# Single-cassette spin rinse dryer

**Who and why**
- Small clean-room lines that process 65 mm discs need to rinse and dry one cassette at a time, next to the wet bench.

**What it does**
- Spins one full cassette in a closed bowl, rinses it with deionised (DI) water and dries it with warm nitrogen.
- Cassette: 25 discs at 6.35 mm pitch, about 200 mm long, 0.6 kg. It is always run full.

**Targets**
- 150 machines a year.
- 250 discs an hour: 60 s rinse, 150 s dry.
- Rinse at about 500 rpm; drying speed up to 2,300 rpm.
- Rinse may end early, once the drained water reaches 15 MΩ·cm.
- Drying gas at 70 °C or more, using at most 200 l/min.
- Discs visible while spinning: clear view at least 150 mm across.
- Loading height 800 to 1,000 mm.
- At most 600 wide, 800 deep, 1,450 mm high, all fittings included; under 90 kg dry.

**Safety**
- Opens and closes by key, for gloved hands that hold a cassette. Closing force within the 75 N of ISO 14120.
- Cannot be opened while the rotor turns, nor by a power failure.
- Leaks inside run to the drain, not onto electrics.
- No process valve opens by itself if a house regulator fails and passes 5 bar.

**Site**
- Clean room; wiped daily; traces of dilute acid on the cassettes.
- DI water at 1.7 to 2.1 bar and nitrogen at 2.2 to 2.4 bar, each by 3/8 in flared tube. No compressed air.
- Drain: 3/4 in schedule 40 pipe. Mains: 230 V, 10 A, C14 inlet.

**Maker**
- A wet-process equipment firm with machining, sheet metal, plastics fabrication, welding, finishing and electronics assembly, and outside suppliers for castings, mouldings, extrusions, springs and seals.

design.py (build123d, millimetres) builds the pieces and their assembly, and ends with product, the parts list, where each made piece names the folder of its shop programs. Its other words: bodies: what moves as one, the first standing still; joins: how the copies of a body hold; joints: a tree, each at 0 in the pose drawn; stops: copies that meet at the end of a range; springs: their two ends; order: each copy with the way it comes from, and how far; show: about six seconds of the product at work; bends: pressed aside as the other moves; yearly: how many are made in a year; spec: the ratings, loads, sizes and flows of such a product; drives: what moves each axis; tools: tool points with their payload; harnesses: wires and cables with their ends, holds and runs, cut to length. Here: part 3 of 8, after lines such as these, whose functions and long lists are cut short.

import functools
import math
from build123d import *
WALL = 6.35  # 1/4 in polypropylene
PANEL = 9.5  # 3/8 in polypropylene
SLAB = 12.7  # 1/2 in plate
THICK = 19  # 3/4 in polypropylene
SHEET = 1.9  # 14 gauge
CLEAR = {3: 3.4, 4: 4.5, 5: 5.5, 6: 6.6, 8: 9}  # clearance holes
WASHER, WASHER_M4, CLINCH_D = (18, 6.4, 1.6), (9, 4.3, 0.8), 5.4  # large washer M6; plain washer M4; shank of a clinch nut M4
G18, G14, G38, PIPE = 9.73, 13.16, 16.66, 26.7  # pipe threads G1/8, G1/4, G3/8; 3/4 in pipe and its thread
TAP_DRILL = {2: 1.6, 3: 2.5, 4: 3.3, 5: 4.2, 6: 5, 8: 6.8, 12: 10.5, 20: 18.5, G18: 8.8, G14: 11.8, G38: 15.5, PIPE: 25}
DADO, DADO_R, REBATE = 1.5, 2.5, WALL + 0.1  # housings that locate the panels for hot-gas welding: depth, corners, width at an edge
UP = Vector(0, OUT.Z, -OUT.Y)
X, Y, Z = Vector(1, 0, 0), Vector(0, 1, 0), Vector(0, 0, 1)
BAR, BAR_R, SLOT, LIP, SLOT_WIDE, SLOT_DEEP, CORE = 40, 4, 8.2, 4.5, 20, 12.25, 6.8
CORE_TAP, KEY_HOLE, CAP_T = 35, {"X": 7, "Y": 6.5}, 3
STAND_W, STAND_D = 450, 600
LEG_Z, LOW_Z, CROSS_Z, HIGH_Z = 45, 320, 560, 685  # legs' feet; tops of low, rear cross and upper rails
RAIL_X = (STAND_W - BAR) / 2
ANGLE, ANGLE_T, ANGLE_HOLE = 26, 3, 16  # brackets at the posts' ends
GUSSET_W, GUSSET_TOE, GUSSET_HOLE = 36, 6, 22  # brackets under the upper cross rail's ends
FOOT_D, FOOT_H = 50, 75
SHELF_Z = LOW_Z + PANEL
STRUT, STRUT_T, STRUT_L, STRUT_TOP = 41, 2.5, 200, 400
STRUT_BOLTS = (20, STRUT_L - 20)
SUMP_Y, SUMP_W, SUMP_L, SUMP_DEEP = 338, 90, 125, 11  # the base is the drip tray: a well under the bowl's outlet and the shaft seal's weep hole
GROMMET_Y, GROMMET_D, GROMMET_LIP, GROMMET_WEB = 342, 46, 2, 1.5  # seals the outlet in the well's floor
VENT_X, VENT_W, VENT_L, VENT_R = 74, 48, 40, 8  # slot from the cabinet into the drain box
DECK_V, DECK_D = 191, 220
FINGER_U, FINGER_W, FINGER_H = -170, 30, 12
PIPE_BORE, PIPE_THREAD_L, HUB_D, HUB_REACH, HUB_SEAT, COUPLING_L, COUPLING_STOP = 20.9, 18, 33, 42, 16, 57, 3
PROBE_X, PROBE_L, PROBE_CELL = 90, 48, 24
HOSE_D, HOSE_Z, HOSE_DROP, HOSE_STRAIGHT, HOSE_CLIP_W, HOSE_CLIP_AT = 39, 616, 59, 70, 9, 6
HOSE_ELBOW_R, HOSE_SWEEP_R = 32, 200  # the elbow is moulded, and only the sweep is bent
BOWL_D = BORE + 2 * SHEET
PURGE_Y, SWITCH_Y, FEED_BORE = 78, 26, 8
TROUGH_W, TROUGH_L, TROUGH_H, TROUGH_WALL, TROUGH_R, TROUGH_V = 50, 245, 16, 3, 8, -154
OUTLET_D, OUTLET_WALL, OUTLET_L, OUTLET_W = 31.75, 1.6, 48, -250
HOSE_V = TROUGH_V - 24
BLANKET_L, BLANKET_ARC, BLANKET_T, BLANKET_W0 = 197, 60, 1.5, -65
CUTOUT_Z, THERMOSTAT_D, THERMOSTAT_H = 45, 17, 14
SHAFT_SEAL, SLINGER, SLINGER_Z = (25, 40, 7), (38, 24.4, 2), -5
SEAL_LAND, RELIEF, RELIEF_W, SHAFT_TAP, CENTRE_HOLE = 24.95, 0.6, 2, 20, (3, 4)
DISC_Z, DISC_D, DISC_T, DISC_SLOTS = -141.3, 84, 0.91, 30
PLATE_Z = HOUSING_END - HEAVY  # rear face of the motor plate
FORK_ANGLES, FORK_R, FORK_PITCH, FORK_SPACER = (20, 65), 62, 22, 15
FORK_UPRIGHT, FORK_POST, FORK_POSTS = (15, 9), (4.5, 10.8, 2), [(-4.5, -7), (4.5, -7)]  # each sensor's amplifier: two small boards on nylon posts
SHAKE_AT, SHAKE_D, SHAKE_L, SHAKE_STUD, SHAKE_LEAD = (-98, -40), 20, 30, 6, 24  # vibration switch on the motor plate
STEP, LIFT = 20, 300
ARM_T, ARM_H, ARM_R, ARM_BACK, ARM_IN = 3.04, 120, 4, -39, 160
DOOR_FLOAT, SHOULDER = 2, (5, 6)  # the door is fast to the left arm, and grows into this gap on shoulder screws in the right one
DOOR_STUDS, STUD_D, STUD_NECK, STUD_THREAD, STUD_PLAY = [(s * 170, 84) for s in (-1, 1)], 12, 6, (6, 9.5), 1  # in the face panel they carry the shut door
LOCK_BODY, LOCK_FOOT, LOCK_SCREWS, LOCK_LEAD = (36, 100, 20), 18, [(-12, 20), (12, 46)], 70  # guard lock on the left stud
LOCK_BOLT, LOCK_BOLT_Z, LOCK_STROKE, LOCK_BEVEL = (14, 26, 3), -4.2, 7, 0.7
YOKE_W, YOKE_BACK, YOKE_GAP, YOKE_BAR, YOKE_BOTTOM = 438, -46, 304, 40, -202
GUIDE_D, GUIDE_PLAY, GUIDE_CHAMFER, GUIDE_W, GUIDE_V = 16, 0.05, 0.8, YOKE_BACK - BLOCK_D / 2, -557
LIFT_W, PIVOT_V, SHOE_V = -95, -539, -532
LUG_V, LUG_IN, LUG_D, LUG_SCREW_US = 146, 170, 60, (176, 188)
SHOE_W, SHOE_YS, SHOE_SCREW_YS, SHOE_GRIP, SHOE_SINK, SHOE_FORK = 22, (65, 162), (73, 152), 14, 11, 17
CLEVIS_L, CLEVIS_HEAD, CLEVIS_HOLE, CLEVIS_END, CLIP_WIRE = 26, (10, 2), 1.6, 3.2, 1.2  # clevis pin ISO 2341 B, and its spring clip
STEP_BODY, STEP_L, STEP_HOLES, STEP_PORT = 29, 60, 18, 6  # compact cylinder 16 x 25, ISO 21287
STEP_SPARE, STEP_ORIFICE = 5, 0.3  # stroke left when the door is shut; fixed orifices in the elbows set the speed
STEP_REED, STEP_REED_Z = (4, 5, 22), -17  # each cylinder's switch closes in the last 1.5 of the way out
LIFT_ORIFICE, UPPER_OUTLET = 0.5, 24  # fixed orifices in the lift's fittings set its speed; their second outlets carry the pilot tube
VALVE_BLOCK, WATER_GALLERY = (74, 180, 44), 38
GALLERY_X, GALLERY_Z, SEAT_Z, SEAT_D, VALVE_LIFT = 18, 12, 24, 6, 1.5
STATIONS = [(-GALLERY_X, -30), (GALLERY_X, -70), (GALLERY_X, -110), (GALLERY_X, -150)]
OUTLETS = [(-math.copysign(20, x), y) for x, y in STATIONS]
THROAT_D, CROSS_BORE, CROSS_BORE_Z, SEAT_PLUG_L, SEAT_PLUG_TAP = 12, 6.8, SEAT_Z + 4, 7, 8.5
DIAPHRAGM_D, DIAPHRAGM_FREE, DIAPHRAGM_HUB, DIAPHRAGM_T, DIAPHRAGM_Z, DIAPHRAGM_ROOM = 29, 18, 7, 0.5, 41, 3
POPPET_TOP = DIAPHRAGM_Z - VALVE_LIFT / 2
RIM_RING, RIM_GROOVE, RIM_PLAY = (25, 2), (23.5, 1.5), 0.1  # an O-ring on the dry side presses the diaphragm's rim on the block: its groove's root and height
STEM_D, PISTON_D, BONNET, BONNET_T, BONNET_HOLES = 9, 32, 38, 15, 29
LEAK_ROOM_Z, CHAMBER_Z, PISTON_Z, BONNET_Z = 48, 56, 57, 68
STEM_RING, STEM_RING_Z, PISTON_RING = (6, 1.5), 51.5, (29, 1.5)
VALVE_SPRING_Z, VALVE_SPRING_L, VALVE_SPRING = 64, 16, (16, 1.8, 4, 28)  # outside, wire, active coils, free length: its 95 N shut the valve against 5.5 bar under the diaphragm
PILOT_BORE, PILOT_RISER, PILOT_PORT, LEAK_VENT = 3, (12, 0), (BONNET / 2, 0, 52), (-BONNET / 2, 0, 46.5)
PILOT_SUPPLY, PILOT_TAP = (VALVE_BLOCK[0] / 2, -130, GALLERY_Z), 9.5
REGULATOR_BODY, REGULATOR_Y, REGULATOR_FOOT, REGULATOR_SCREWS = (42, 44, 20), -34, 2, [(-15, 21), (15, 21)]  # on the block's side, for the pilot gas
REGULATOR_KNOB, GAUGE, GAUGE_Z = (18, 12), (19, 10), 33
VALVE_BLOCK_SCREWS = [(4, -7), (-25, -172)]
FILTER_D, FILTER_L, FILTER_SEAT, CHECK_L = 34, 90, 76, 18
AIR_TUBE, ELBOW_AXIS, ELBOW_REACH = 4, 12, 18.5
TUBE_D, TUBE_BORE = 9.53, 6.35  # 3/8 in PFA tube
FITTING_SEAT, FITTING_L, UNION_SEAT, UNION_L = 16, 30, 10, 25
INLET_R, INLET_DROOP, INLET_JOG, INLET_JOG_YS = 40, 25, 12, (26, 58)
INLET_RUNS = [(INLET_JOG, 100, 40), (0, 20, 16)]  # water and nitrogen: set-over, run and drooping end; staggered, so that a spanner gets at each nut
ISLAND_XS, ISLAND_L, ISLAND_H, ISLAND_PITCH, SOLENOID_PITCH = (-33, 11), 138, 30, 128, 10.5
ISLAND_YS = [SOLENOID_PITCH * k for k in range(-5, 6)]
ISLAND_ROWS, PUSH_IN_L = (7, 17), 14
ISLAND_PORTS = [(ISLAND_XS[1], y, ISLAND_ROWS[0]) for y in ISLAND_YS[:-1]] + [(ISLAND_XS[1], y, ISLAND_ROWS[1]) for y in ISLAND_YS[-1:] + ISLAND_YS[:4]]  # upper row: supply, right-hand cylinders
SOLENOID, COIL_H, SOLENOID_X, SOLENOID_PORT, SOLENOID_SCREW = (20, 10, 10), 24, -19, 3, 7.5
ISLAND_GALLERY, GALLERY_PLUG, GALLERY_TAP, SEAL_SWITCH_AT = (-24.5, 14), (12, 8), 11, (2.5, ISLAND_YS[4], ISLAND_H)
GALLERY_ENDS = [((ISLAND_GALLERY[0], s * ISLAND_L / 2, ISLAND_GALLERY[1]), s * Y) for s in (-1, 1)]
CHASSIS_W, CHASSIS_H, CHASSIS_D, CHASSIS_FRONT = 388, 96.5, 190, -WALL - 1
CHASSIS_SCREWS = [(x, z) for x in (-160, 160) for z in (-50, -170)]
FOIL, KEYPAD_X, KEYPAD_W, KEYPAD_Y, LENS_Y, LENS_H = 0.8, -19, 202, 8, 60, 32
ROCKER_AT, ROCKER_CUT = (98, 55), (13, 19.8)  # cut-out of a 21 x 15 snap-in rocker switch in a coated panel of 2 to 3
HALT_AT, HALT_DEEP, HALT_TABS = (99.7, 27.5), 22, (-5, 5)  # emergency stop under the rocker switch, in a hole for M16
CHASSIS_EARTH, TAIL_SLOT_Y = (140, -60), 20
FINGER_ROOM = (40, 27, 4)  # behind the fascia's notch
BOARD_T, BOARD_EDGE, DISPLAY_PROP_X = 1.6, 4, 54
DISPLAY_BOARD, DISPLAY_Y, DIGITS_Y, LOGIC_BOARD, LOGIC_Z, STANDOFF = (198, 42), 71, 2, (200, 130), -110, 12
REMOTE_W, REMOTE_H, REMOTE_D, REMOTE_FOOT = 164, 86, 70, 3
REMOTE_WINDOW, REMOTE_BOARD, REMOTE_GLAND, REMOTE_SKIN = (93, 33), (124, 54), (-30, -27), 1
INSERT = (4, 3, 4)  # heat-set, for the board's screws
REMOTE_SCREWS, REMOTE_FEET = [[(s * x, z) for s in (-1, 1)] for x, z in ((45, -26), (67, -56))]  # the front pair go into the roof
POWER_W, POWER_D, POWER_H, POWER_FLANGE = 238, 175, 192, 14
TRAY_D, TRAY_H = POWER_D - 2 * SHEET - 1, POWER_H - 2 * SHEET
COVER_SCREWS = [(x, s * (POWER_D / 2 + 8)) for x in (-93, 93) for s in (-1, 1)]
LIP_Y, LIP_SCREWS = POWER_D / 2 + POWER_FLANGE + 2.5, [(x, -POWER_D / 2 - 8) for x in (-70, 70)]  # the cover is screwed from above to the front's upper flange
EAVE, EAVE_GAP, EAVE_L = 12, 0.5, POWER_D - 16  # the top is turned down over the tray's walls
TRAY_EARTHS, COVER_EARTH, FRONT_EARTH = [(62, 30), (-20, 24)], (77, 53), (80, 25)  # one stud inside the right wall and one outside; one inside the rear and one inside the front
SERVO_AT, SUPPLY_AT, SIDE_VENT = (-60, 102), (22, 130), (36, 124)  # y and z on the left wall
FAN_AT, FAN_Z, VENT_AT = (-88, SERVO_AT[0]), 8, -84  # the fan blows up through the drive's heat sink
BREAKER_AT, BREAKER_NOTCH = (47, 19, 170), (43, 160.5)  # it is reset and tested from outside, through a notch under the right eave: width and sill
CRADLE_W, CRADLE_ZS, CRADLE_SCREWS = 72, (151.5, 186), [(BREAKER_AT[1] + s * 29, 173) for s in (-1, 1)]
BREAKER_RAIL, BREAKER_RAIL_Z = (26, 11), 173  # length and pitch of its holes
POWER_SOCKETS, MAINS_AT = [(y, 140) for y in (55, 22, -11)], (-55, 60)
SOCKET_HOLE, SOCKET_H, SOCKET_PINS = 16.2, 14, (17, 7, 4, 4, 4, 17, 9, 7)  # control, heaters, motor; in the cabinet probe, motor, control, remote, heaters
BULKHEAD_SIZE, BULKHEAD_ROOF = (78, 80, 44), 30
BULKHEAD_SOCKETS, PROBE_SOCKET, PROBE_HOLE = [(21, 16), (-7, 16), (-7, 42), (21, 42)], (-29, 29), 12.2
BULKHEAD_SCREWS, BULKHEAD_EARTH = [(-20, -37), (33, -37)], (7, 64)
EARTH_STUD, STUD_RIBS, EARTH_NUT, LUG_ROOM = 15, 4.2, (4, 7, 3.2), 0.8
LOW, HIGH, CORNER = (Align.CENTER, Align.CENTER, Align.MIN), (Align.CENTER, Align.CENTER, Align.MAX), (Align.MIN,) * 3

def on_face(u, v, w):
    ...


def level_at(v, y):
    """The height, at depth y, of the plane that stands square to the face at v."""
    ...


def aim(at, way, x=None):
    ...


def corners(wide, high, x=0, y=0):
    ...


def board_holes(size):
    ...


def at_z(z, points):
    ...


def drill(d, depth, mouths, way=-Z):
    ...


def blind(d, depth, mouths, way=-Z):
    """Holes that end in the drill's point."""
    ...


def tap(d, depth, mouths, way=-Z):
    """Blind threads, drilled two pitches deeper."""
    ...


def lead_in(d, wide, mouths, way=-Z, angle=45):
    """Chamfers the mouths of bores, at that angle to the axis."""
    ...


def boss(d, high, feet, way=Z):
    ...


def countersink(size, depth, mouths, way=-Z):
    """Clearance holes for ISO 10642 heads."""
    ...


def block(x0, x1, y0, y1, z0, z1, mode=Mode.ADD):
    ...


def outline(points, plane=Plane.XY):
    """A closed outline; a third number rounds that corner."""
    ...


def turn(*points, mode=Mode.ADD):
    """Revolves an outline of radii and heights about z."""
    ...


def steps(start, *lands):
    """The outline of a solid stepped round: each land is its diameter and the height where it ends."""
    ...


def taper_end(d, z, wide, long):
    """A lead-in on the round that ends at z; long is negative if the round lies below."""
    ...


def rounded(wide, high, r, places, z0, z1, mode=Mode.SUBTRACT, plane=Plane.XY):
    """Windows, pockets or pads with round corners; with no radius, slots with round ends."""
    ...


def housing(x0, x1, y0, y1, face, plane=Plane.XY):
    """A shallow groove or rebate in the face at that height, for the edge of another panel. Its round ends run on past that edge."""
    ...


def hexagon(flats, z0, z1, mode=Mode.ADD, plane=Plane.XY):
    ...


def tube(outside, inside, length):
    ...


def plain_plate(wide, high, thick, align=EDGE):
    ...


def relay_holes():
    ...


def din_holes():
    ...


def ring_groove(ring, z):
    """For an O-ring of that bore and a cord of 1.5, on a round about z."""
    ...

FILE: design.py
@functools.cache
def make_lift_lug():
    """About the guide rod's line on the yoke's back, which is y = 0."""
    with BuildPart() as part:
        extrude(outline([(LUG_IN - RAIL_X, 0), (YOKE_W / 2 - RAIL_X, 0), (YOKE_W / 2 - RAIL_X, LUG_D, 6), (-12, LUG_D, 6), (LUG_IN - RAIL_X, 20, 6)]), amount=SLAB / 2, both=True)
        drill(GUIDE_D + 2, SLAB, [(0, YOKE_BACK - GUIDE_W, SLAB / 2)])
        drill(AIR_CYLINDER_ROUND_KK, SLAB, [(0, YOKE_BACK - LIFT_W, SLAB / 2)])
        tap(4, 14, [(u - RAIL_X, 0, 0) for u in LUG_SCREW_US], Y)
    return part.part


@functools.cache
def make_guide_rod():
    with BuildPart() as part:
        Cylinder((GUIDE_D - GUIDE_PLAY) / 2, DECK_V - GUIDE_V, align=LOW)
        chamfer(part.edges().filter_by(GeomType.CIRCLE), GUIDE_CHAMFER)
        tap(6, 14, [(0, 0, DECK_V - GUIDE_V)])
    return part.part


@functools.cache
def make_lift_shoe():
    """Stands on the pocket's floor over a low rail, and holds a guide rod and a lift cylinder's eye."""
    floor = Vector(0, 0, SHELF_Z)
    top = Plane(on_face(0, SHOE_V, LIFT_W) - floor, x_dir=X, z_dir=UP)
    with BuildPart() as part:
        extrude(outline([(y, 0) for y in SHOE_YS] + [(y, level_at(SHOE_V, y) - SHELF_Z) for y in SHOE_YS[::-1]], Plane.YZ), amount=SHOE_W / 2, both=True)
        drill(GUIDE_D, SHOE_V - GUIDE_V, [on_face(0, SHOE_V, GUIDE_W) - floor], -UP)
        lead_in(GUIDE_D, 0.5, [on_face(0, SHOE_V, GUIDE_W) - floor], -UP)
        rounded(AIR_CYLINDER_ROUND_EW + 0.4, 32, 4, [(0, 0)], -SHOE_FORK, 0, plane=top)
        drill(AIR_CYLINDER_ROUND_CD, SHOE_W, [on_face(-SHOE_W / 2, PIVOT_V, LIFT_W) - floor], X)
        drill(CLEAR[6], SHOE_GRIP, [(0, y, 0) for y in SHOE_SCREW_YS], Z)
        drill(SHOE_SINK, 30, [(0, y, SHOE_GRIP) for y in SHOE_SCREW_YS], Z)
    return part.part


# ---------------------------------------------------------------- valves

def make_valve_block():
    """Water enters on the left and nitrogen on the right of its rear face, y = 0."""
    wide, long, high = VALVE_BLOCK
    with BuildPart() as part:
        block(-wide / 2, wide / 2, -long, 0, 0, high)
        blind(FEED_BORE, WATER_GALLERY, [(-GALLERY_X, 0, GALLERY_Z)], -Y)
        drill(TAP_DRILL[G14], long, [(GALLERY_X, 0, GALLERY_Z)], -Y)
        tap(G14, 10, [(s * GALLERY_X, 0, GALLERY_Z) for s in (-1, 1)], -Y)
        drill(G14, 10, [(GALLERY_X, -long, GALLERY_Z)], Y)
        for d, z in ((DIAPHRAGM_D, DIAPHRAGM_Z), (DIAPHRAGM_FREE, DIAPHRAGM_Z - DIAPHRAGM_ROOM), (THROAT_D, SEAT_Z)):
            drill(d, high - z, at_z(high, STATIONS))
        blind(SEAT_D, high - GALLERY_Z, at_z(high, STATIONS))
        tap(G14, 10, at_z(high, OUTLETS))
        blind(FEED_BORE, high - SEAT_Z, at_z(high, OUTLETS))
        for x, y in OUTLETS:  # from the seat to the outlet, plugged outside
            side = math.copysign(1, x)
            for hole, d, depth in ((drill, CROSS_BORE, wide / 2 + GALLERY_X), (blind, TAP_DRILL[G18], wide / 2 - abs(x) - 1), (drill, G18, SEAT_PLUG_TAP)):
                hole(d, depth, [(side * wide / 2, y, CROSS_BORE_Z)], -side * X)
        blind(TAP_DRILL[G18], wide / 2 - GALLERY_X, [PILOT_SUPPLY], -X)
        drill(G18, PILOT_TAP, [PILOT_SUPPLY], -X)
        tap(3, 11, [(wide / 2, REGULATOR_Y + y, z) for y, z in REGULATOR_SCREWS], -X)
        tap(4, 14, at_z(high, bonnet_screws()))
        drill(CLEAR[5], high, at_z(high, VALVE_BLOCK_SCREWS))
    return part.part


def bonnet_screws():
    return [p for x, y in STATIONS for p in corners(BONNET_HOLES, BONNET_HOLES, x, y)]


@functools.cache
def make_poppet():
    with BuildPart() as part:
        turn(*steps(SEAT_Z, (STEM_D, POPPET_TOP)))
        chamfer(part.edges().group_by(Axis.Z)[0], 0.7)  # leaves a narrow land on the seat
        chamfer(part.edges().group_by(Axis.Z)[-1], (STEM_D - DIAPHRAGM_HUB) / 2)
        tap(3, 10, [(0, 0, POPPET_TOP)])
    return part.part


@functools.cache
def make_diaphragm():
    """Held at its rim and between poppet and piston: nothing slides in the water or the gas. Dished by half the lift, it turns over without stretching."""
    under = [(CLEAR[3] / 2, POPPET_TOP), (DIAPHRAGM_HUB / 2, POPPET_TOP), (DIAPHRAGM_FREE / 2, DIAPHRAGM_Z), (DIAPHRAGM_D / 2 - 0.1, DIAPHRAGM_Z)]
    with BuildPart() as part:
        turn(*under, *[(r, z + DIAPHRAGM_T) for r, z in under[::-1]])
    return part.part


@functools.cache
def make_valve_piston():
    """Its spring holds the poppet on the seat; pilot gas under it lifts it."""
    top = BONNET_Z - VALVE_LIFT
    with BuildPart() as part:
        turn(*steps(POPPET_TOP + DIAPHRAGM_T, (STEM_D - 0.1, PISTON_Z), (PISTON_D - 0.1, top)))
        chamfer(part.edges().group_by(Axis.Z)[0], (STEM_D - DIAPHRAGM_HUB) / 2)
        ring_groove(STEM_RING, STEM_RING_Z)
        ring_groove(PISTON_RING, PISTON_Z + 3)
        drill(VALVE_SPRING[0] + 0.5, top - VALVE_SPRING_Z, [(0, 0, top)])
        drill(CLEAR[3], top, [(0, 0, top)])
    return part.part


@functools.cache
def make_valve_cylinder():
    """The room between diaphragm and stem seal is vented, so that neither medium can reach the other."""
    foot, rim = VALVE_BLOCK[2], DIAPHRAGM_Z + DIAPHRAGM_T
    with BuildPart() as part:
        rounded(BONNET, BONNET, 3, [(0, 0)], foot, BONNET_Z, Mode.ADD)
        turn(*steps(rim + RIM_PLAY, (RIM_GROOVE[0], rim + RIM_GROOVE[1]), (DIAPHRAGM_D - 0.1, foot)))
        turn(*steps(rim, (DIAPHRAGM_FREE, LEAK_ROOM_Z), (STEM_D, CHAMBER_Z), (PISTON_D, BONNET_Z)), mode=Mode.SUBTRACT)
        for d, z in ((STEM_D, CHAMBER_Z), (PISTON_D, BONNET_Z)):
            lead_in(d, 0.5, [(0, 0, z)], angle=30)  # for the O-rings
        tap(5, 5.5, [PILOT_PORT], -X)
        blind(2, CHAMBER_Z - PILOT_PORT[2], [(*PILOT_RISER, CHAMBER_Z)])
        drill(2, BONNET / 2, [LEAK_VENT], X)
        drill(CLEAR[4], BONNET_Z - foot, at_z(BONNET_Z, corners(BONNET_HOLES, BONNET_HOLES)))
    return part.part


@functools.cache
def make_valve_bonnet():
    with BuildPart() as part:
        rounded(BONNET, BONNET, 3, [(0, 0)], 0, BONNET_T, Mode.ADD)
        drill(VALVE_SPRING[0] + 0.5, VALVE_SPRING_Z + VALVE_SPRING_L - BONNET_Z, [(0, 0, 0)], Z)
        drill(2, BONNET_T, [(0, 0, BONNET_T)])  # vent
        drill(CLEAR[4], BONNET_T, at_z(BONNET_T, corners(BONNET_HOLES, BONNET_HOLES)))
    return part.part


def make_valve_spring():
    return tube(VALVE_SPRING[0], VALVE_SPRING[0] - 2 * VALVE_SPRING[1], VALVE_SPRING_L)


def solenoid_screws():
    return [(SOLENOID_X + s * SOLENOID_SCREW, y) for y in ISLAND_YS[:-1] for s in (-1, 1)]


def make_pilot_manifold():
    """One gallery feeds every solenoid; each solenoid's outlet drops to its ports in the side."""
    (x, z), outlet_x, supply_y = ISLAND_GALLERY, SOLENOID_X + SOLENOID_PORT, ISLAND_YS[-1]
    with BuildPart() as part:
        block(*ISLAND_XS, -ISLAND_L / 2, ISLAND_L / 2, 0, ISLAND_H)
        for mouth, out in GALLERY_ENDS:
            drill(TAP_DRILL[GALLERY_PLUG[0]], ISLAND_L / 2, [mouth], -out)
            drill(GALLERY_PLUG[0], GALLERY_TAP, [mouth], -out)
        blind(2, ISLAND_H - z, [(SOLENOID_X - SOLENOID_PORT, y, ISLAND_H) for y in ISLAND_YS[:-1]])
        blind(PILOT_BORE, ISLAND_H - ISLAND_ROWS[0] - 0.5, [(outlet_x, y, ISLAND_H) for y in ISLAND_YS[:-1]] + [SEAL_SWITCH_AT])
        tap(G18, 8.5, [SEAL_SWITCH_AT])
        for port in ISLAND_PORTS:
            blind(TAP_DRILL[5], port[0] - (x if port[1] == supply_y else outlet_x), [port], -X)
        drill(5, 5.5, ISLAND_PORTS, -X)
        tap(2, 7, at_z(ISLAND_H, solenoid_screws()))
        drill(CLEAR[4], ISLAND_H, [(0, s * ISLAND_PITCH / 2, ISLAND_H) for s in (-1, 1)])
    return part.part


INLET_TIPS = [Pos(x, run, -INLET_R) * Rot(-INLET_DROOP, 0, 0) * Pos(0, end, INLET_R) for x, run, end in INLET_RUNS]
INLET_KNEES = [(x, run + INLET_R * math.tan(math.radians(INLET_DROOP / 2)), 0) for x, run, end in INLET_RUNS]
WATER_INLET_PATH = [(0, 0, 0), (0, INLET_JOG_YS[0], 0), (INLET_JOG, INLET_JOG_YS[1], 0), INLET_KNEES[0], INLET_TIPS[0].position]
GAS_INLET_PATH = [(0, 0, 0), INLET_KNEES[1], INLET_TIPS[1].position]


def swept_tube(points, bend, outside, inside):
    with BuildPart() as part:
        with BuildLine() as path:
            FilletPolyline(*points, radius=bend)
        with BuildSketch(Plane(points[0], z_dir=Vector(points[1]) - Vector(points[0]))):
            Circle(outside / 2)
            Circle(inside / 2, mode=Mode.SUBTRACT)
        sweep(path=path.wire())
    return part.part


def make_water_inlet_tube():
    return swept_tube(WATER_INLET_PATH, INLET_R, TUBE_D, TUBE_BORE)


def make_gas_inlet_tube():
    return swept_tube(GAS_INLET_PATH, INLET_R, TUBE_D, TUBE_BORE)


# ---------------------------------------------------------------- controller, remote control and power box

def display_holes():
    return board_holes(DISPLAY_BOARD) + [(s * DISPLAY_PROP_X, BOARD_EDGE - DISPLAY_BOARD[1] / 2) for s in (-1, 1)]


def display_posts():
    return [(KEYPAD_X + x, DISPLAY_Y + y) for x, y in display_holes()]


def logic_holes():
    return board_holes(LOGIC_BOARD) + [(0, s * (LOGIC_BOARD[1] / 2 - BOARD_EDGE)) for s in (-1, 1)]


def logic_posts():
    return [(x, LOGIC_Z + z) for x, z in logic_holes()]


def make_controller_chassis():
    """Its front lies on z = 0 and its floor on y = 0."""
    with BuildPart() as part:
        extrude(outline([(CHASSIS_H, 0), (0, 0, 2 * SHEET), (0, -CHASSIS_D), (SHEET, -CHASSIS_D), (SHEET, -SHEET, SHEET), (CHASSIS_H, -SHEET)], Plane.YZ), amount=CHASSIS_W / 2, both=True)
        rounded(176, 20, 2, [(KEYPAD_X, DISPLAY_Y + DIGITS_Y)], -SHEET, 0)
        rounded(24, 4, 0, [(KEYPAD_X, TAIL_SLOT_Y)], -SHEET, 0)  # for the keypad's tail
        rounded(FINGER_ROOM[0], 2 * FINGER_ROOM[1], FINGER_ROOM[2], [(FINGER_U, CHASSIS_H)], -SHEET, 0)
        with Locations(ROCKER_AT):
            Box(*ROCKER_CUT, SHEET, align=HIGH, mode=Mode.SUBTRACT)
        drill(SOCKET_HOLE, SHEET, [(*HALT_AT, 0)])
        drill(4.2, SHEET, at_z(0, display_posts()))
        drill(4.2, SHEET, [(x, 0, z) for x, z in logic_posts()], Y)
        drill(CLINCH_D, SHEET, [(x, 0, z) for x, z in CHASSIS_SCREWS], Y)
        drill(4, SHEET, [(CHASSIS_EARTH[0], 0, CHASSIS_EARTH[1])], Y)
    return part.part


def make_display_lens():
    return plain_plate(KEYPAD_W, LENS_H, FOIL)


def bare_board(size, holes=None):
    with BuildPart() as part:
        Box(*size, BOARD_T, align=LOW)
        drill(3.2, BOARD_T, at_z(BOARD_T, holes or board_holes(size)))
    return part.part


def make_display_board():
    return bare_board(DISPLAY_BOARD, display_holes())


def make_logic_board():
    return bare_board(LOGIC_BOARD, logic_holes())


def make_remote_board():
    return bare_board(REMOTE_BOARD)


def make_remote_front():
    with BuildPart() as part:
        Box(REMOTE_W, REMOTE_H, WALL - DADO, align=HIGH)
        Box(REMOTE_W - 2 * REBATE, REMOTE_H - 2 * REBATE, WALL, align=HIGH)
        rounded(*REMOTE_WINDOW, 5, [(0, 0)], -WALL, 0)
        drill(INSERT[0], WALL - REMOTE_SKIN, at_z(-WALL, board_holes(REMOTE_BOARD)), Z)
    return part.part


@functools.cache
def make_remote_side():
    """Its outer face lies on z = 0, and y runs to the rear."""
    with BuildPart() as part:
        block(-REMOTE_H / 2, REMOTE_H / 2, WALL - DADO, REMOTE_D, -WALL, 0)
        for x in (-REMOTE_H / 2, REMOTE_H / 2 - WALL):
            housing(x, x + WALL, 0, REMOTE_D, -WALL)
        countersink(3, WALL, [(0, REMOTE_D - SLAB / 2, 0)])
    return part.part


def make_remote_top():
    half = REMOTE_W / 2 - WALL + DADO
    with BuildPart() as part:
        block(-half, half, WALL - DADO, REMOTE_D, 0, WALL)
    return part.part


def make_remote_floor():
    with BuildPart() as part:
        add(make_remote_top())
        drill(5, WALL, [(x, -z, WALL) for x, z in REMOTE_FEET])
        drill(CLEAR[4], WALL, [(x, -z, WALL) for x, z in REMOTE_SCREWS])
    return part.part


def make_remote_back():
    with BuildPart() as part:
        Box(REMOTE_W - 2 * WALL, REMOTE_H - 2 * WALL - 0.4, SLAB, align=LOW)
        drill(12, SLAB, [(*REMOTE_GLAND, SLAB)])  # M12 x 1.5
        for s in (-1, 1):
            tap(3, 10, [(s * (REMOTE_W / 2 - WALL), 0, SLAB / 2)], -s * X)
    return part.part

SERVO = aim((SHEET - POWER_W / 2, *SERVO_AT), X, Y)
SUPPLY = aim((SHEET - POWER_W / 2, *SUPPLY_AT), X, -Z)


def servo_screws():
    return [(-POWER_W / 2, SERVO_AT[0], SERVO_AT[1] + s * SERVO_DRIVE_HY / 2) for s in (-1, 1)]


def supply_screws():
    return [(SUPPLY * Pos(x, y, -SHEET)).position for x, y in POWER_SUPPLY_ENCLOSED_HOLES]


def fan_posts():
    return corners(FAN_P, FAN_P, *FAN_AT)[1:3]


def breaker_notch(x, top):
    """In the upper edge of the sheet whose outer face lies at x."""
    rounded(BREAKER_NOTCH[0], 2 * (top - BREAKER_NOTCH[1]), 1, [(BREAKER_AT[1], top)], x - SHEET, x, plane=Plane.YZ)


def breaker_rail_screws():
    return [(*BREAKER_AT[:2], BREAKER_RAIL_Z + s * BREAKER_RAIL[1] / 2) for s in (-1, 1)]


def make_breaker_cradle():
    """Screwed inside the tray's right wall, it carries the breaker's rail."""
    (low, top), back, wall = CRADLE_ZS, BREAKER_AT[0], POWER_W / 2 - SHEET
    outside = [(back - SHEET, top), (back - SHEET, low, 2 * SHEET), (wall, low, 2 * SHEET), (wall, top)]
    inside = [(wall - SHEET, top), (wall - SHEET, low + SHEET, SHEET), (back, low + SHEET, SHEET), (back, top)]
    with BuildPart() as part:
        extrude(outline(outside + inside, Plane.XZ.offset(-BREAKER_AT[1])), amount=CRADLE_W / 2, both=True)
        breaker_notch(wall, top)
        drill(CLINCH_D, SHEET, breaker_rail_screws() + [(wall, y, z) for y, z in CRADLE_SCREWS], -X)
    return part.part


def make_power_tray():
    w = POWER_W / 2
    half = [(w, 0, 2 * SHEET), (w, TRAY_H, 0), (w - SHEET, TRAY_H, 0), (w - SHEET, SHEET, SHEET)]
    with BuildPart() as part:
        extrude(outline(half + [(-x, z, r) for x, z, r in half[::-1]], Plane.XZ), amount=TRAY_D / 2, both=True)
        drill(CLEAR[4], SHEET, at_z(SHEET, relay_holes() + din_holes()))
        drill(4.2, SHEET, at_z(SHEET, fan_posts()))
        drill(CLEAR[4], SHEET, servo_screws(), X)
        drill(CLEAR[3], SHEET, supply_screws(), X)
        drill(SOCKET_HOLE, SHEET, [(w, y, z) for y, z in POWER_SOCKETS], -X)
        drill(4, SHEET, [(w, y, z) for y, z in TRAY_EARTHS], -X)
        drill(CLEAR[4], SHEET, [(w, y, z) for y, z in CRADLE_SCREWS], -X)
        breaker_notch(w, TRAY_H)
        rounded(16, 4, 0, [(SIDE_VENT[0], SIDE_VENT[1] + 8 * k) for k in range(8)], -w, SHEET - w, plane=Plane.YZ)
        rounded(IEC_INLET_CUT_W, IEC_INLET_CUT_H, 1, [MAINS_AT], w - SHEET, w, plane=Plane.YZ)  # IEC 60320 C14 inlet
    return part.part


def power_wall(*top):
    """A wall of the power box with its foot and vents; its outline goes on from the inner face over the top."""
    d = POWER_D / 2
    foot = [(d, SHEET, SHEET), (d + POWER_FLANGE, SHEET), (d + POWER_FLANGE, 0), (d - SHEET, 0, 2 * SHEET)]
    extrude(outline(foot + list(top), Plane.YZ), amount=POWER_W / 2, both=True)
    rounded(36, 4, 0, [(VENT_AT, 80 + 8 * k) for k in range(10)], -d, SHEET - d, plane=Plane.XZ)
    drill(CLEAR[4], SHEET, at_z(SHEET, COVER_SCREWS[1::2]))


def make_power_cover():
    """Rear and top; its lip laps over the front's flange, and its eaves over the sides. Lifted and set back, it comes out through the stand's left side."""
    d, w, lip = POWER_D / 2, POWER_W / 2 + EAVE_GAP + SHEET, POWER_H - EAVE
    eave = [(0, POWER_H, 0), (w + SHEET, POWER_H, 2 * SHEET), (w + SHEET, POWER_H - EAVE, 0), (w, POWER_H - EAVE, 0), (w, POWER_H - SHEET, SHEET), (0, POWER_H - SHEET, 0)]
    with BuildPart() as part:
        power_wall((d - SHEET, POWER_H - SHEET, SHEET), (-LIP_Y, POWER_H - SHEET, SHEET), (-LIP_Y, lip), (-LIP_Y - SHEET, lip), (-LIP_Y - SHEET, POWER_H, 2 * SHEET), (d, POWER_H, 2 * SHEET))
        for s in (-1, 1):
            extrude(outline([(s * x, z, r) for x, z, r in eave], Plane.XZ), amount=EAVE_L / 2, both=True)
        drill(CLEAR[4], SHEET, at_z(POWER_H, LIP_SCREWS))
        drill(4, SHEET, [(COVER_EARTH[0], d, COVER_EARTH[1])], -Y)
    return part.part


def make_power_front():
    d, top = POWER_D / 2, POWER_H - SHEET
    with BuildPart() as part:
        power_wall((d - SHEET, top, 2 * SHEET), (d + POWER_FLANGE, top), (d + POWER_FLANGE, TRAY_H), (d, TRAY_H, SHEET))
        rounded(48, 4, 0, [(-VENT_AT, 12 + 7 * k) for k in range(4)], -POWER_D / 2, SHEET - POWER_D / 2, plane=Plane.XZ)  # the fan's inlet
        drill(CLINCH_D, SHEET, [(-x, -y, top) for x, y in LIP_SCREWS])
        drill(4, SHEET, [(-FRONT_EARTH[0], POWER_D / 2, FRONT_EARTH[1])], -Y)
    return part.part


def make_socket_bracket():
    """Its roof keeps drips from the sockets' potted backs."""
    wide, high, foot = BULKHEAD_SIZE
    outside = [(-BULKHEAD_ROOF, high), (0, high, 2 * SHEET), (0, 0, 2 * SHEET), (-foot, 0)]
    inside = [(-foot, SHEET), (-SHEET, SHEET, SHEET), (-SHEET, high - SHEET, SHEET), (-BULKHEAD_ROOF, high - SHEET)]
    with BuildPart() as part:
        extrude(outline(outside + inside, Plane.YZ), amount=wide / 2, both=True)
        for d, places in ((SOCKET_HOLE, BULKHEAD_SOCKETS), (PROBE_HOLE, [PROBE_SOCKET]), (4, [BULKHEAD_EARTH])):
            drill(d, SHEET, [(x, 0, z) for x, z in places], -Y)
        drill(CLEAR[4], SHEET, at_z(SHEET, BULKHEAD_SCREWS))
    return part.part


# ---------------------------------------------------------------- standard parts

@functools.cache
def cap_screw(d, length):
    head, key = {2: (3.8, 1.5), 3: (5.5, 2.5), 4: (7, 3), 5: (8.5, 4), 6: (10, 5)}[d]  # ISO 4762
    with BuildPart() as part:
        turn(*steps(-length, (d, 0), (head, d)))
        chamfer(part.edges().group_by(Axis.Z)[-1], d / 10)
        hexagon(key, d / 2, d, Mode.SUBTRACT)
    return part.part


@functools.cache
def hex_screw(d, length):
    flats, high = {4: (7, 2.8), 5: (8, 3.5)}[d]  # ISO 4017
    with BuildPart() as part:
        hexagon(flats, 0, high)
        taper_end(1.16 * flats, high, 0.08 * flats, -0.5)
        Cylinder(d / 2, length, align=HIGH)
    return part.part


@functools.cache
def slotted_screw(d, length):
    head, high, slot = {5: (9.5, 3, 1.2)}[d]  # ISO 1580
    with BuildPart() as part:
        turn((0, -length), (d / 2, -length), (d / 2, 0), (head / 2, 0), (head / 2, high, high / 2), (0, high))
        block(-head, head, -slot / 2, slot / 2, high - slot, high, Mode.SUBTRACT)
    return part.part


@functools.cache
def button_screw(d, length):
    head, key = {4: (7.6, 2.5), 5: (9.5, 3), 6: (10.5, 4), 8: (14, 5)}[d]  # ISO 7380
    with BuildPart() as part:
        with BuildSketch(Plane.XZ):
            with BuildLine():
                Polyline((0.35 * d, 0.55 * d), (0, 0.55 * d), (0, -length), (d / 2, -length), (d / 2, 0), (head / 2, 0), (head / 2, 0.08 * d))
                RadiusArc((0.35 * d, 0.55 * d), (head / 2, 0.08 * d), 0.55 * head)
            make_face()
        revolve(axis=Axis.Z)
        hexagon(key, 0.2 * d, d, Mode.SUBTRACT)
    return part.part


@functools.cache
def flat_screw(d, length):
    with BuildPart() as part:  # ISO 10642
        turn((0, -length), (d / 2, -length), (d / 2, -0.62 * d), (1.12 * d, 0), (0, 0))
        hexagon({3: 2, 4: 2.5, 5: 3}[d], -0.44 * d, 0, Mode.SUBTRACT)
    return part.part


@functools.cache
def pan_screw(d, length):
    head, high = {3: (5.6, 2.4), 4: (8, 3.1), 5: (9.5, 3.7)}[d]  # ISO 7045
    with BuildPart() as part:
        turn((0, -length), (d / 2, -length), (d / 2, 0), (head / 2, 0), (head / 2, high, 0.55 * high), (0, high))
        with Locations(Pos(0, 0, high), Pos(0, 0, high) * Rot(0, 0, 90)):
            Box(0.9 * d, 0.2 * d, high / 2, align=HIGH, mode=Mode.SUBTRACT)
    return part.part


@functools.cache
def shoulder_screw():
    d, long = SHOULDER
    with BuildPart() as part:
        turn(*steps(-8, (4, 0), (d, long), (9, long + 4)))
        hexagon(2.5, long + 2, long + 4, Mode.SUBTRACT)
    return part.part


@functools.cache
def nut(d, flats, high):
    with BuildPart() as part:
        hexagon(flats, 0, high)
        drill(d, high, [(0, 0, high)])
    return part.part


@functools.cache
def lock_nut(d):
    flats, shoulder, collar, high = {3: (5.5, 2.4, 5.2, 4), 8: (13, 6.8, 12.2, 9.2), 12: (18, 10.8, 16.9, 14.4)}[d]  # ISO 7040
    with BuildPart() as part:
        hexagon(flats, 0, shoulder)
        turn((0, shoulder), (collar / 2, shoulder), (collar / 2, high, d / 10), (0, high))
        drill(d, high, [(0, 0, high)])
    return part.part


@functools.cache
def clinch_nut():
    with BuildPart() as part:
        turn(*steps(-0.9, (CLINCH_D, 0), (7.9, 2)))
        drill(4, 3, [(0, 0, 2)])
    return part.part


@functools.cache
def insert(outside, bore, length):
    with BuildPart() as part:
        Cylinder(outside / 2, length, align=HIGH)
        drill(bore, length, [(0, 0, 0)])
    return part.part


@functools.cache
def clinch_stud():
    with BuildPart() as part:
        turn(*steps(0, (STUD_RIBS, SHEET), (4, EARTH_STUD)))
    return part.part


@functools.cache
def pin(d, length):
    with BuildPart() as part:
        Cylinder(d / 2, length, align=LOW)
    return part.part


@functools.cache
def make_lift_pin():
    d = AIR_CYLINDER_ROUND_CD - 0.04  # h11
    with BuildPart() as part:
        turn(*steps(-CLEVIS_HEAD[1], (CLEVIS_HEAD[0], 0), (d, CLEVIS_L)))
        taper_end(d, CLEVIS_L, 0.6, -1)
        drill(CLEVIS_HOLE, d, [(0, d / 2, CLEVIS_L - CLEVIS_END)], -Y)
    return part.part


@functools.cache
def make_pin_clip():
    """Its straight leg passes through the pin along y, and its waved leg springs over it."""
    with BuildPart() as part:
        with BuildLine() as path:
            FilletPolyline((0, -8), (0, 22), (8, 22), (2, 4.5), (3.8, 0), (2, -4.5), (4, -8), radius=2.5)
        with BuildSketch(Plane(path.line @ 0, z_dir=Y)):
            Circle(CLIP_WIRE / 2)
        sweep(path=path.wire())
    return part.part


@functools.cache
def o_ring(bore, cord):
    with BuildPart() as part:
        Torus((bore + cord) / 2, cord / 2)
    return part.part


def inner_ring(bearing):
    bore, ring, outside, wide = bearing
    return tube(ring, bore, wide)


def outer_ring(bearing):
    bore, ring, outside, wide = bearing
    return tube(outside, ring + 0.3, wide)


def parallel_key(key):
    with BuildPart() as part:
        rounded(key[0], key[1], 0, [(0, 0)], 0, key[0], Mode.ADD, Plane.YZ)
    return part.part


# ---------------------------------------------------------------- bought units

@functools.cache
def make_end_cap():
    with BuildPart() as part:
        rounded(BAR, BAR, BAR_R, [(0, 0)], 0, CAP_T, Mode.ADD)
        chamfer(part.edges().group_by(Axis.Z)[-1], 0.6)
        Cylinder(CORE / 2 + 0.045, 10, align=HIGH)
    return part.part


@functools.cache
def make_levelling_foot():
    with BuildPart() as part:
        turn((0, 0), (FOOT_D / 2, 0), (FOOT_D / 2, 4, 2), (9, 16), (4, 16), (4, FOOT_H), (0, FOOT_H))
        hexagon(13, 16, 23)
    return part.part


@functools.cache
def make_corner_angle():
    with BuildPart() as part:
        extrude(outline([(0, 0), (ANGLE, 0), (ANGLE, ANGLE_T), (ANGLE_T, ANGLE_T, 3), (ANGLE_T, ANGLE), (0, ANGLE)], Plane.YZ), amount=BAR / 2 - 1, both=True)
        drill(CLEAR[6], ANGLE_T, [(0, ANGLE_HOLE, 0)], Z)
        drill(CLEAR[6], ANGLE_T, [(0, 0, ANGLE_HOLE)], Y)
    return part.part


@functools.cache
def make_gusset():
    with BuildPart() as part:
        extrude(outline([(0, 0), (BAR, 0), (BAR, GUSSET_TOE), (GUSSET_TOE, BAR), (0, BAR)], Plane.YZ), amount=GUSSET_W / 2, both=True)
        block(ANGLE_T - GUSSET_W / 2, GUSSET_W / 2 - ANGLE_T, ANGLE_T, BAR, ANGLE_T, BAR, Mode.SUBTRACT)
        drill(CLEAR[6], ANGLE_T, [(0, GUSSET_HOLE, 0)], Z)
        drill(CLEAR[6], ANGLE_T, [(0, 0, GUSSET_HOLE)], Y)
    return part.part


def make_strut_channel():
    w, t = STRUT / 2, STRUT_T
    half = [(w, 0, 3), (w, STRUT, 3), (11, STRUT, 3), (11, STRUT - 7, 0), (11 + t, STRUT - 7, 0), (11 + t, STRUT - t, 0), (w - t, STRUT - t, 0), (w - t, t, 0)]
    with BuildPart() as part:
        extrude(outline(half + [(-x, y, r) for x, y, r in half[::-1]]), amount=-STRUT_L)
        drill(CLEAR[6], t, [(0, 0, -z) for z in STRUT_BOLTS], Y)
    return part.part


def pipe_fitting(*ways):
    """Solvent sockets for 3/4 in schedule 40 pipe."""
    with BuildPart() as part:
        if len(ways) == 2:
            add(swept_tube([ways[0] * HUB_REACH, (0, 0, 0), ways[1] * HUB_REACH], HUB_D / 2 + 0.5, HUB_D, PIPE_BORE))
        else:
            boss(HUB_D, 2 * HUB_REACH, [ways[0] * HUB_REACH], ways[1])
            boss(HUB_D - 0.4, HUB_REACH, [(0, 0, 0)], ways[2])
            drill(PIPE_BORE, 2 * HUB_REACH, [ways[0] * HUB_REACH], ways[1])
            drill(PIPE_BORE - 0.4, HUB_REACH, [(0, 0, 0)], ways[2])
        for way in ways:
            drill(PIPE + 0.06, HUB_REACH, [way * HUB_SEAT], way)
    return part.part


@functools.cache
def make_pipe_elbow():
    return pipe_fitting(X, Z)


def make_pipe_tee():
    return pipe_fitting(-Z, Z, X)


@functools.cache
def make_pipe_coupling():
    with BuildPart() as part:
        Cylinder(HUB_D / 2 + 1, COUPLING_L)
        chamfer(part.edges().filter_by(GeomType.CIRCLE), 0.8)
        turn(*steps(-COUPLING_L / 2, (PIPE + 0.06, -COUPLING_STOP / 2), (PIPE_BORE, COUPLING_STOP / 2), (PIPE + 0.06, COUPLING_L / 2)), mode=Mode.SUBTRACT)
    return part.part


def make_drain_hose():
    return swept_tube([on_face(0, HOSE_V, OUTLET_W), on_face(0, HOSE_V - HOSE_DROP, OUTLET_W), (VENT_X, STAND_D - HOSE_STRAIGHT, HOSE_Z), (VENT_X, STAND_D - 2, HOSE_Z)],
                      (HOSE_ELBOW_R, HOSE_SWEEP_R), HOSE_D, OUTLET_D)


def make_outlet_grommet():
    """Its thin web grips the outlet, and follows the bowl's sway."""
    r, lip, floor = GROMMET_D / 2, GROMMET_LIP, THICK - SUMP_DEEP
    with BuildPart() as part:
        turn((r - lip, -lip), (r + lip, -lip), (r + lip, 0), (r + 0.2, 0), (r + 0.2, floor), (r + lip, floor), (r, floor + lip), (r - lip, floor + lip), (r - lip, floor),
             (0, floor), (0, floor - GROMMET_WEB), (r - lip, floor - GROMMET_WEB))
        drill(OUTLET_D - 1.2, OUTLET_L, [on_face(0, TROUGH_V, OUTLET_W) - Vector(0, GROMMET_Y, HIGH_Z)], -UP)
    return part.part


def make_shaft_seal():
    """A PTFE lip that runs dry, in a stainless case; it has no spring, and its closed face is toward the bowl."""
    r, outside, wide = SEAL_LAND / 2, SHAFT_SEAL[1] / 2 + 0.02, SHAFT_SEAL[2]
    with BuildPart() as part:
        turn((r + 2, 0), (outside - 0.4, 0), (outside, 1), (outside, wide), (r + 3, wide), (r + 2, wide - 2.5), (r + 0.9, wide - 2), (r + 0.9, wide), (r, wide), (r, wide - 3), (r + 2, wide - 4.5))
    return part.part


@functools.cache
def make_hose_clip():
    with BuildPart() as part:
        add(tube(HOSE_D + 1.4, HOSE_D, HOSE_CLIP_W))
        block(HOSE_D / 2 + 0.2, HOSE_D / 2 + 9, -9, 9, 0, HOSE_CLIP_W)
        boss(7, 6, [(HOSE_D / 2 + 5, 9, HOSE_CLIP_W / 2)], Y)
    return part.part


def make_resistivity_probe():
    with BuildPart() as part:
        turn(*steps(-PROBE_L, (22.5, -40), (18, -26), (22.5, -23), (16, -20), (PIPE, PANEL), (12.7, PANEL + PROBE_CELL)))
        hexagon(19, -40, -26)
        hexagon(30, -20, 0)
    return part.part


@functools.cache
def make_nozzle():
    with BuildPart() as part:
        turn((0, -9), (3, -9), (5, -6), (5, 0), (G18 / 2, 0), (G18 / 2, 7), (0, 7))
        hexagon(12, -5, 0)
        turn(*steps(-9, (1.2, -5), (5, 7)), mode=Mode.SUBTRACT)
    return part.part


@functools.cache
def make_blanket_heater():
    with BuildPart() as part:
        revolve(outline([(BOWL_D / 2, 0), (BOWL_D / 2 + BLANKET_T, 0), (BOWL_D / 2 + BLANKET_T, -BLANKET_L), (BOWL_D / 2, -BLANKET_L)], Plane.XZ.rotated((0, 0, -BLANKET_ARC / 2))), Axis.Z, BLANKET_ARC)
    return part.part


@functools.cache
def thermostat(stud):
    """Sealed in a moulded cap, with two leads."""
    with BuildPart() as part:
        turn((0, 0), (THERMOSTAT_D / 2, 0), (THERMOSTAT_D / 2, THERMOSTAT_H, 2), (0, THERMOSTAT_H))
        if stud:
            Cylinder(2, stud, align=HIGH)
    return part.part


def make_cartridge_heater():
    with BuildPart() as part:
        turn(*steps(-110, (12.5, -10), (G38, 0), (12.5, 14)))
        hexagon(22, 0, 7)
    return part.part


def make_gas_filter():
    """In the supply, ahead of all three nitrogen valves."""
    with BuildPart() as part:
        turn((0, -7), (G14 / 2, -7), (G14 / 2, 0), (8, 0), (8, 10), (FILTER_D / 2, 10, 6), (FILTER_D / 2, 70, 6), (9, 70), (9, FILTER_L), (0, FILTER_L))
        hexagon(19, FILTER_SEAT - 3, FILTER_L - 2)
        turn(*steps(-7, (TUBE_BORE, FILTER_SEAT), (TUBE_D - 0.09, FILTER_L)), mode=Mode.SUBTRACT)
    return part.part


def regulator_port(side):
    """Its inlet (-1) or outlet, in line with the pilot elbow."""
    return aim((side * REGULATOR_BODY[0] / 2, GALLERY_Z, ELBOW_AXIS), side * X)


def make_pilot_regulator():
    """It vents what rises over its setting; its gauge is read from the rear."""
    (long, high, thick), (knob, tall) = REGULATOR_BODY, REGULATOR_KNOB
    with BuildPart() as part:
        block(-long / 2, long / 2, REGULATOR_FOOT, high, 0, thick)
        boss(knob - 4, tall / 2, [(0, high, thick / 2)], Y)
        boss(knob, tall / 2, [(0, high + tall / 2, thick / 2)], Y)
        boss(*GAUGE, [(long / 2, GAUGE_Z, thick / 2)], X)
        drill(GAUGE[0] - 2, 1, [(long / 2 + GAUGE[1], GAUGE_Z, thick / 2)], -X)
        drill(CLEAR[3], thick, at_z(thick, REGULATOR_SCREWS))
        for s in (-1, 1):
            drill(AIR_TUBE, 12, [regulator_port(s).position], -s * X)
        drill(2.5, long, [regulator_port(-1).position], X)
    return part.part


def make_check_valve():
    """Keeps the rinse water out of the purge tube."""
    with BuildPart() as part:
        turn(*steps(-7, (G18, 0), (15, CHECK_L + FITTING_L)))
        hexagon(16, 0, CHECK_L + 7)
        hexagon(19, CHECK_L + FITTING_SEAT - 3, CHECK_L + FITTING_L - 2)
        turn(*steps(-7, (TUBE_BORE - 0.35, CHECK_L + FITTING_SEAT), (TUBE_D - 0.09, CHECK_L + FITTING_L)), mode=Mode.SUBTRACT)
    return part.part


@functools.cache
def pressure_switch(thread):
    with BuildPart() as part:
        turn(*steps(-7, (thread, 0), (17, 8), (22, 34)))
        hexagon(19, 0, 8)
        drill(4, 9, [(0, 0, -7)], Z)
        with Locations((-5, 0, 34), (5, 0, 34)):
            Box(0.8, 6.3, 9, align=LOW)
    return part.part


@functools.cache
def flare_fitting(thread, orifice=TUBE_BORE - 0.35):
    with BuildPart() as part:
        turn(*steps(-7, (thread, 0), (15, FITTING_L)))
        hexagon(16, 0, 7)
        hexagon(19, FITTING_SEAT - 3, FITTING_L - 2)
        turn(*steps(-7, (orifice, -4), (TUBE_BORE, FITTING_SEAT), (TUBE_D - 0.09, FITTING_L)), mode=Mode.SUBTRACT)
    return part.part


@functools.cache
def make_union_elbow():
    """Flare ends for 3/8 in tube."""
    with BuildPart() as part:
        Box(16, 16, 16)
        fillet(part.edges(), 3)
        for way in (-Y, -Z):
            boss(15, UNION_L - 4, [way * 4], way)
            hexagon(18.5, UNION_SEAT + 1, UNION_L - 1, plane=Plane((0, 0, 0), x_dir=way.cross(X), z_dir=way))
        Sphere(TUBE_BORE / 2 + 0.5, mode=Mode.SUBTRACT)
        for way in (-Y, -Z):
            drill(TUBE_BORE, UNION_L, [way], way)
            drill(TUBE_D - 0.09, UNION_L, [way * UNION_SEAT], way)
    return part.part


def screw_plug(d, length):
    with BuildPart() as part:
        Cylinder(d / 2, length, align=HIGH)
        hexagon(d / 2, -3, 0, Mode.SUBTRACT)
    return part.part


@functools.cache
def air_elbow(thread, length=4, outlets=(ELBOW_AXIS,), orifice=2.5):
    """Push-in elbow for 4 mm tubes, which enter from +x at those heights."""
    with BuildPart() as part:
        turn(*steps(-length, (thread, 0), (7, 4), (10, outlets[-1] + 5.25)))
        hexagon(8 if thread == 5 else 13, 0, 4)
        boss(9.6, ELBOW_REACH, [(0, 0, z) for z in outlets], X)
        drill(orifice, length, [(0, 0, 0)])
        drill(2.5, outlets[-1] + 1.5, [(0, 0, 0)], Z)
        drill(AIR_TUBE, 20, [(ELBOW_REACH, 0, z) for z in outlets], -X)
    return part.part


def lift_fitting():
    return air_elbow(5, outlets=(ELBOW_AXIS, UPPER_OUTLET), orifice=LIFT_ORIFICE)


@functools.cache
def make_lift_check():
    """Traps the gas under the piston, until the line that lowers the door presses on its outer port."""
    with BuildPart() as part:
        add(lift_fitting())
        boss(11, 2, [(0, 0, (ELBOW_AXIS + UPPER_OUTLET) / 2 - 1)])
    return part.part


@functools.cache
def make_step_cylinder():
    with BuildPart() as part:
        rounded(STEP_BODY, STEP_BODY, 3.5, [(0, 0)], -STEP_L, 0, Mode.ADD)
        turn(*steps(-42 - STEP_SPARE, (16, -12), (8.2, 0)), mode=Mode.SUBTRACT)
        drill(4, 10, at_z(0, corners(STEP_HOLES, STEP_HOLES)))
        drill(5, 4.5, [(0, -STEP_BODY / 2, z) for z in (-STEP_PORT, STEP_PORT - STEP_L)], Y)
    return part.part


@functools.cache
def make_step_rod():
    with BuildPart() as part:
        turn(*steps(-42, (15.8, -12 - STEP), (8, ARM_BACK - YOKE_BACK)))
        drill(4, 10, [(0, 0, ARM_BACK - YOKE_BACK)])
    return part.part


@functools.cache
def make_reed_switch():
    with BuildPart() as part:
        add(tube(AIR_CYLINDER_ROUND_TUBE + 1.2, AIR_CYLINDER_ROUND_TUBE, 8))
        block(-4, 4, AIR_CYLINDER_ROUND_TUBE / 2 + 0.1, AIR_CYLINDER_ROUND_TUBE / 2 + 8, -8, 16)
    return part.part


@functools.cache
def make_step_switch():
    with BuildPart() as part:
        Box(*STEP_REED)
        chamfer(part.edges().group_by(Axis.X)[-1], 0.5)
    return part.part


def make_vibration_switch():
    """Its output drops, and the run is stopped, when a light or missing load shakes the bowl."""
    with BuildPart() as part:
        turn(*steps(-SHAKE_STUD, (SHAKE_STUD, 0), (SHAKE_D, SHAKE_L)))
        chamfer(part.edges().group_by(Axis.Z)[-1], 1)
        hexagon(SHAKE_D + 1, 0, 7)
    return part.part


def make_door_sensor():
    with BuildPart() as part:
        block(-6, 24, -5, 7, -12, 0)
        drill(4, 8, [(0, 0, 0)])
    return part.part


def make_door_lock():
    """About the stud. A spring shoots the bolt and a solenoid draws it; the contacts close only with the bolt home on the stud."""
    (wide, long, deep), (bolt_w, bolt_l, bolt_t) = LOCK_BODY, LOCK_BOLT
    with BuildPart() as part:
        rounded(wide, long, 4, [(0, long / 2 - LOCK_FOOT)], -deep, 0, Mode.ADD)
        drill(STUD_D + 2 * STUD_PLAY, 11, [(0, 0, 0)])
        block(-bolt_w / 2 - 0.1, bolt_w / 2 + 0.1, 0, bolt_l + LOCK_STROKE, LOCK_BOLT_Z - 0.1, LOCK_BOLT_Z + bolt_t + 0.1, Mode.SUBTRACT)
        drill(4, 10, at_z(0, LOCK_SCREWS))
        hexagon(4, -deep, 4 - deep, Mode.SUBTRACT, Plane((0, bolt_l, 0)))  # release by key, with the rear panel off
    return part.part


def make_lock_bolt():
    wide, long, thick = LOCK_BOLT
    with BuildPart() as part:
        block(-wide / 2, wide / 2, 0, long, LOCK_BOLT_Z, LOCK_BOLT_Z + thick)
        chamfer(part.edges().filter_by(Axis.X).group_by(Axis.Y)[0], LOCK_BEVEL)
        drill(STUD_NECK + STUD_PLAY, thick, [(0, 0, LOCK_BOLT_Z)], Z)
        for z, way in ((LOCK_BOLT_Z, Z), (LOCK_BOLT_Z + thick, -Z)):
            lead_in(STUD_NECK + STUD_PLAY, LOCK_BEVEL, [(0, 0, z)], way)
    return part.part


@functools.cache
def make_fork_board():
    with BuildPart() as part:
        block(-15, 7, -15, 15, -BOARD_T, 0)
        for x in (-FORK_POST[1] / 2 - BOARD_T, FORK_POST[1] / 2):
            block(x, x + BOARD_T, -FORK_UPRIGHT[0] / 2, FORK_UPRIGHT[0] / 2, -BOARD_T - FORK_UPRIGHT[1], 0)
        drill(3.2, BOARD_T, [(0, s * FORK_PITCH / 2, 0) for s in (-1, 1)])
        drill(FORK_POST[2], 2 * FORK_POST[1], [(-FORK_POST[1], y, z) for y, z in FORK_POSTS], X)
    return part.part


@functools.cache
def make_fork_post():
    d, long, peg = FORK_POST
    with BuildPart() as part:
        turn(*steps(-BOARD_T, (peg, 0), (d, long), (peg, long + BOARD_T)))
    return part.part


@functools.cache
def make_fork():
    """The encoder disc runs in its slot."""
    slot = DISC_Z - DISC_T / 2 - PLATE_Z + FORK_SPACER
    with BuildPart() as part:
        block(-27, -10, -3.2, 3.2, 0, 10)
        block(-27, -18, -3.2, 3.2, slot - 1.6, slot + 1.6, Mode.SUBTRACT)
    return part.part
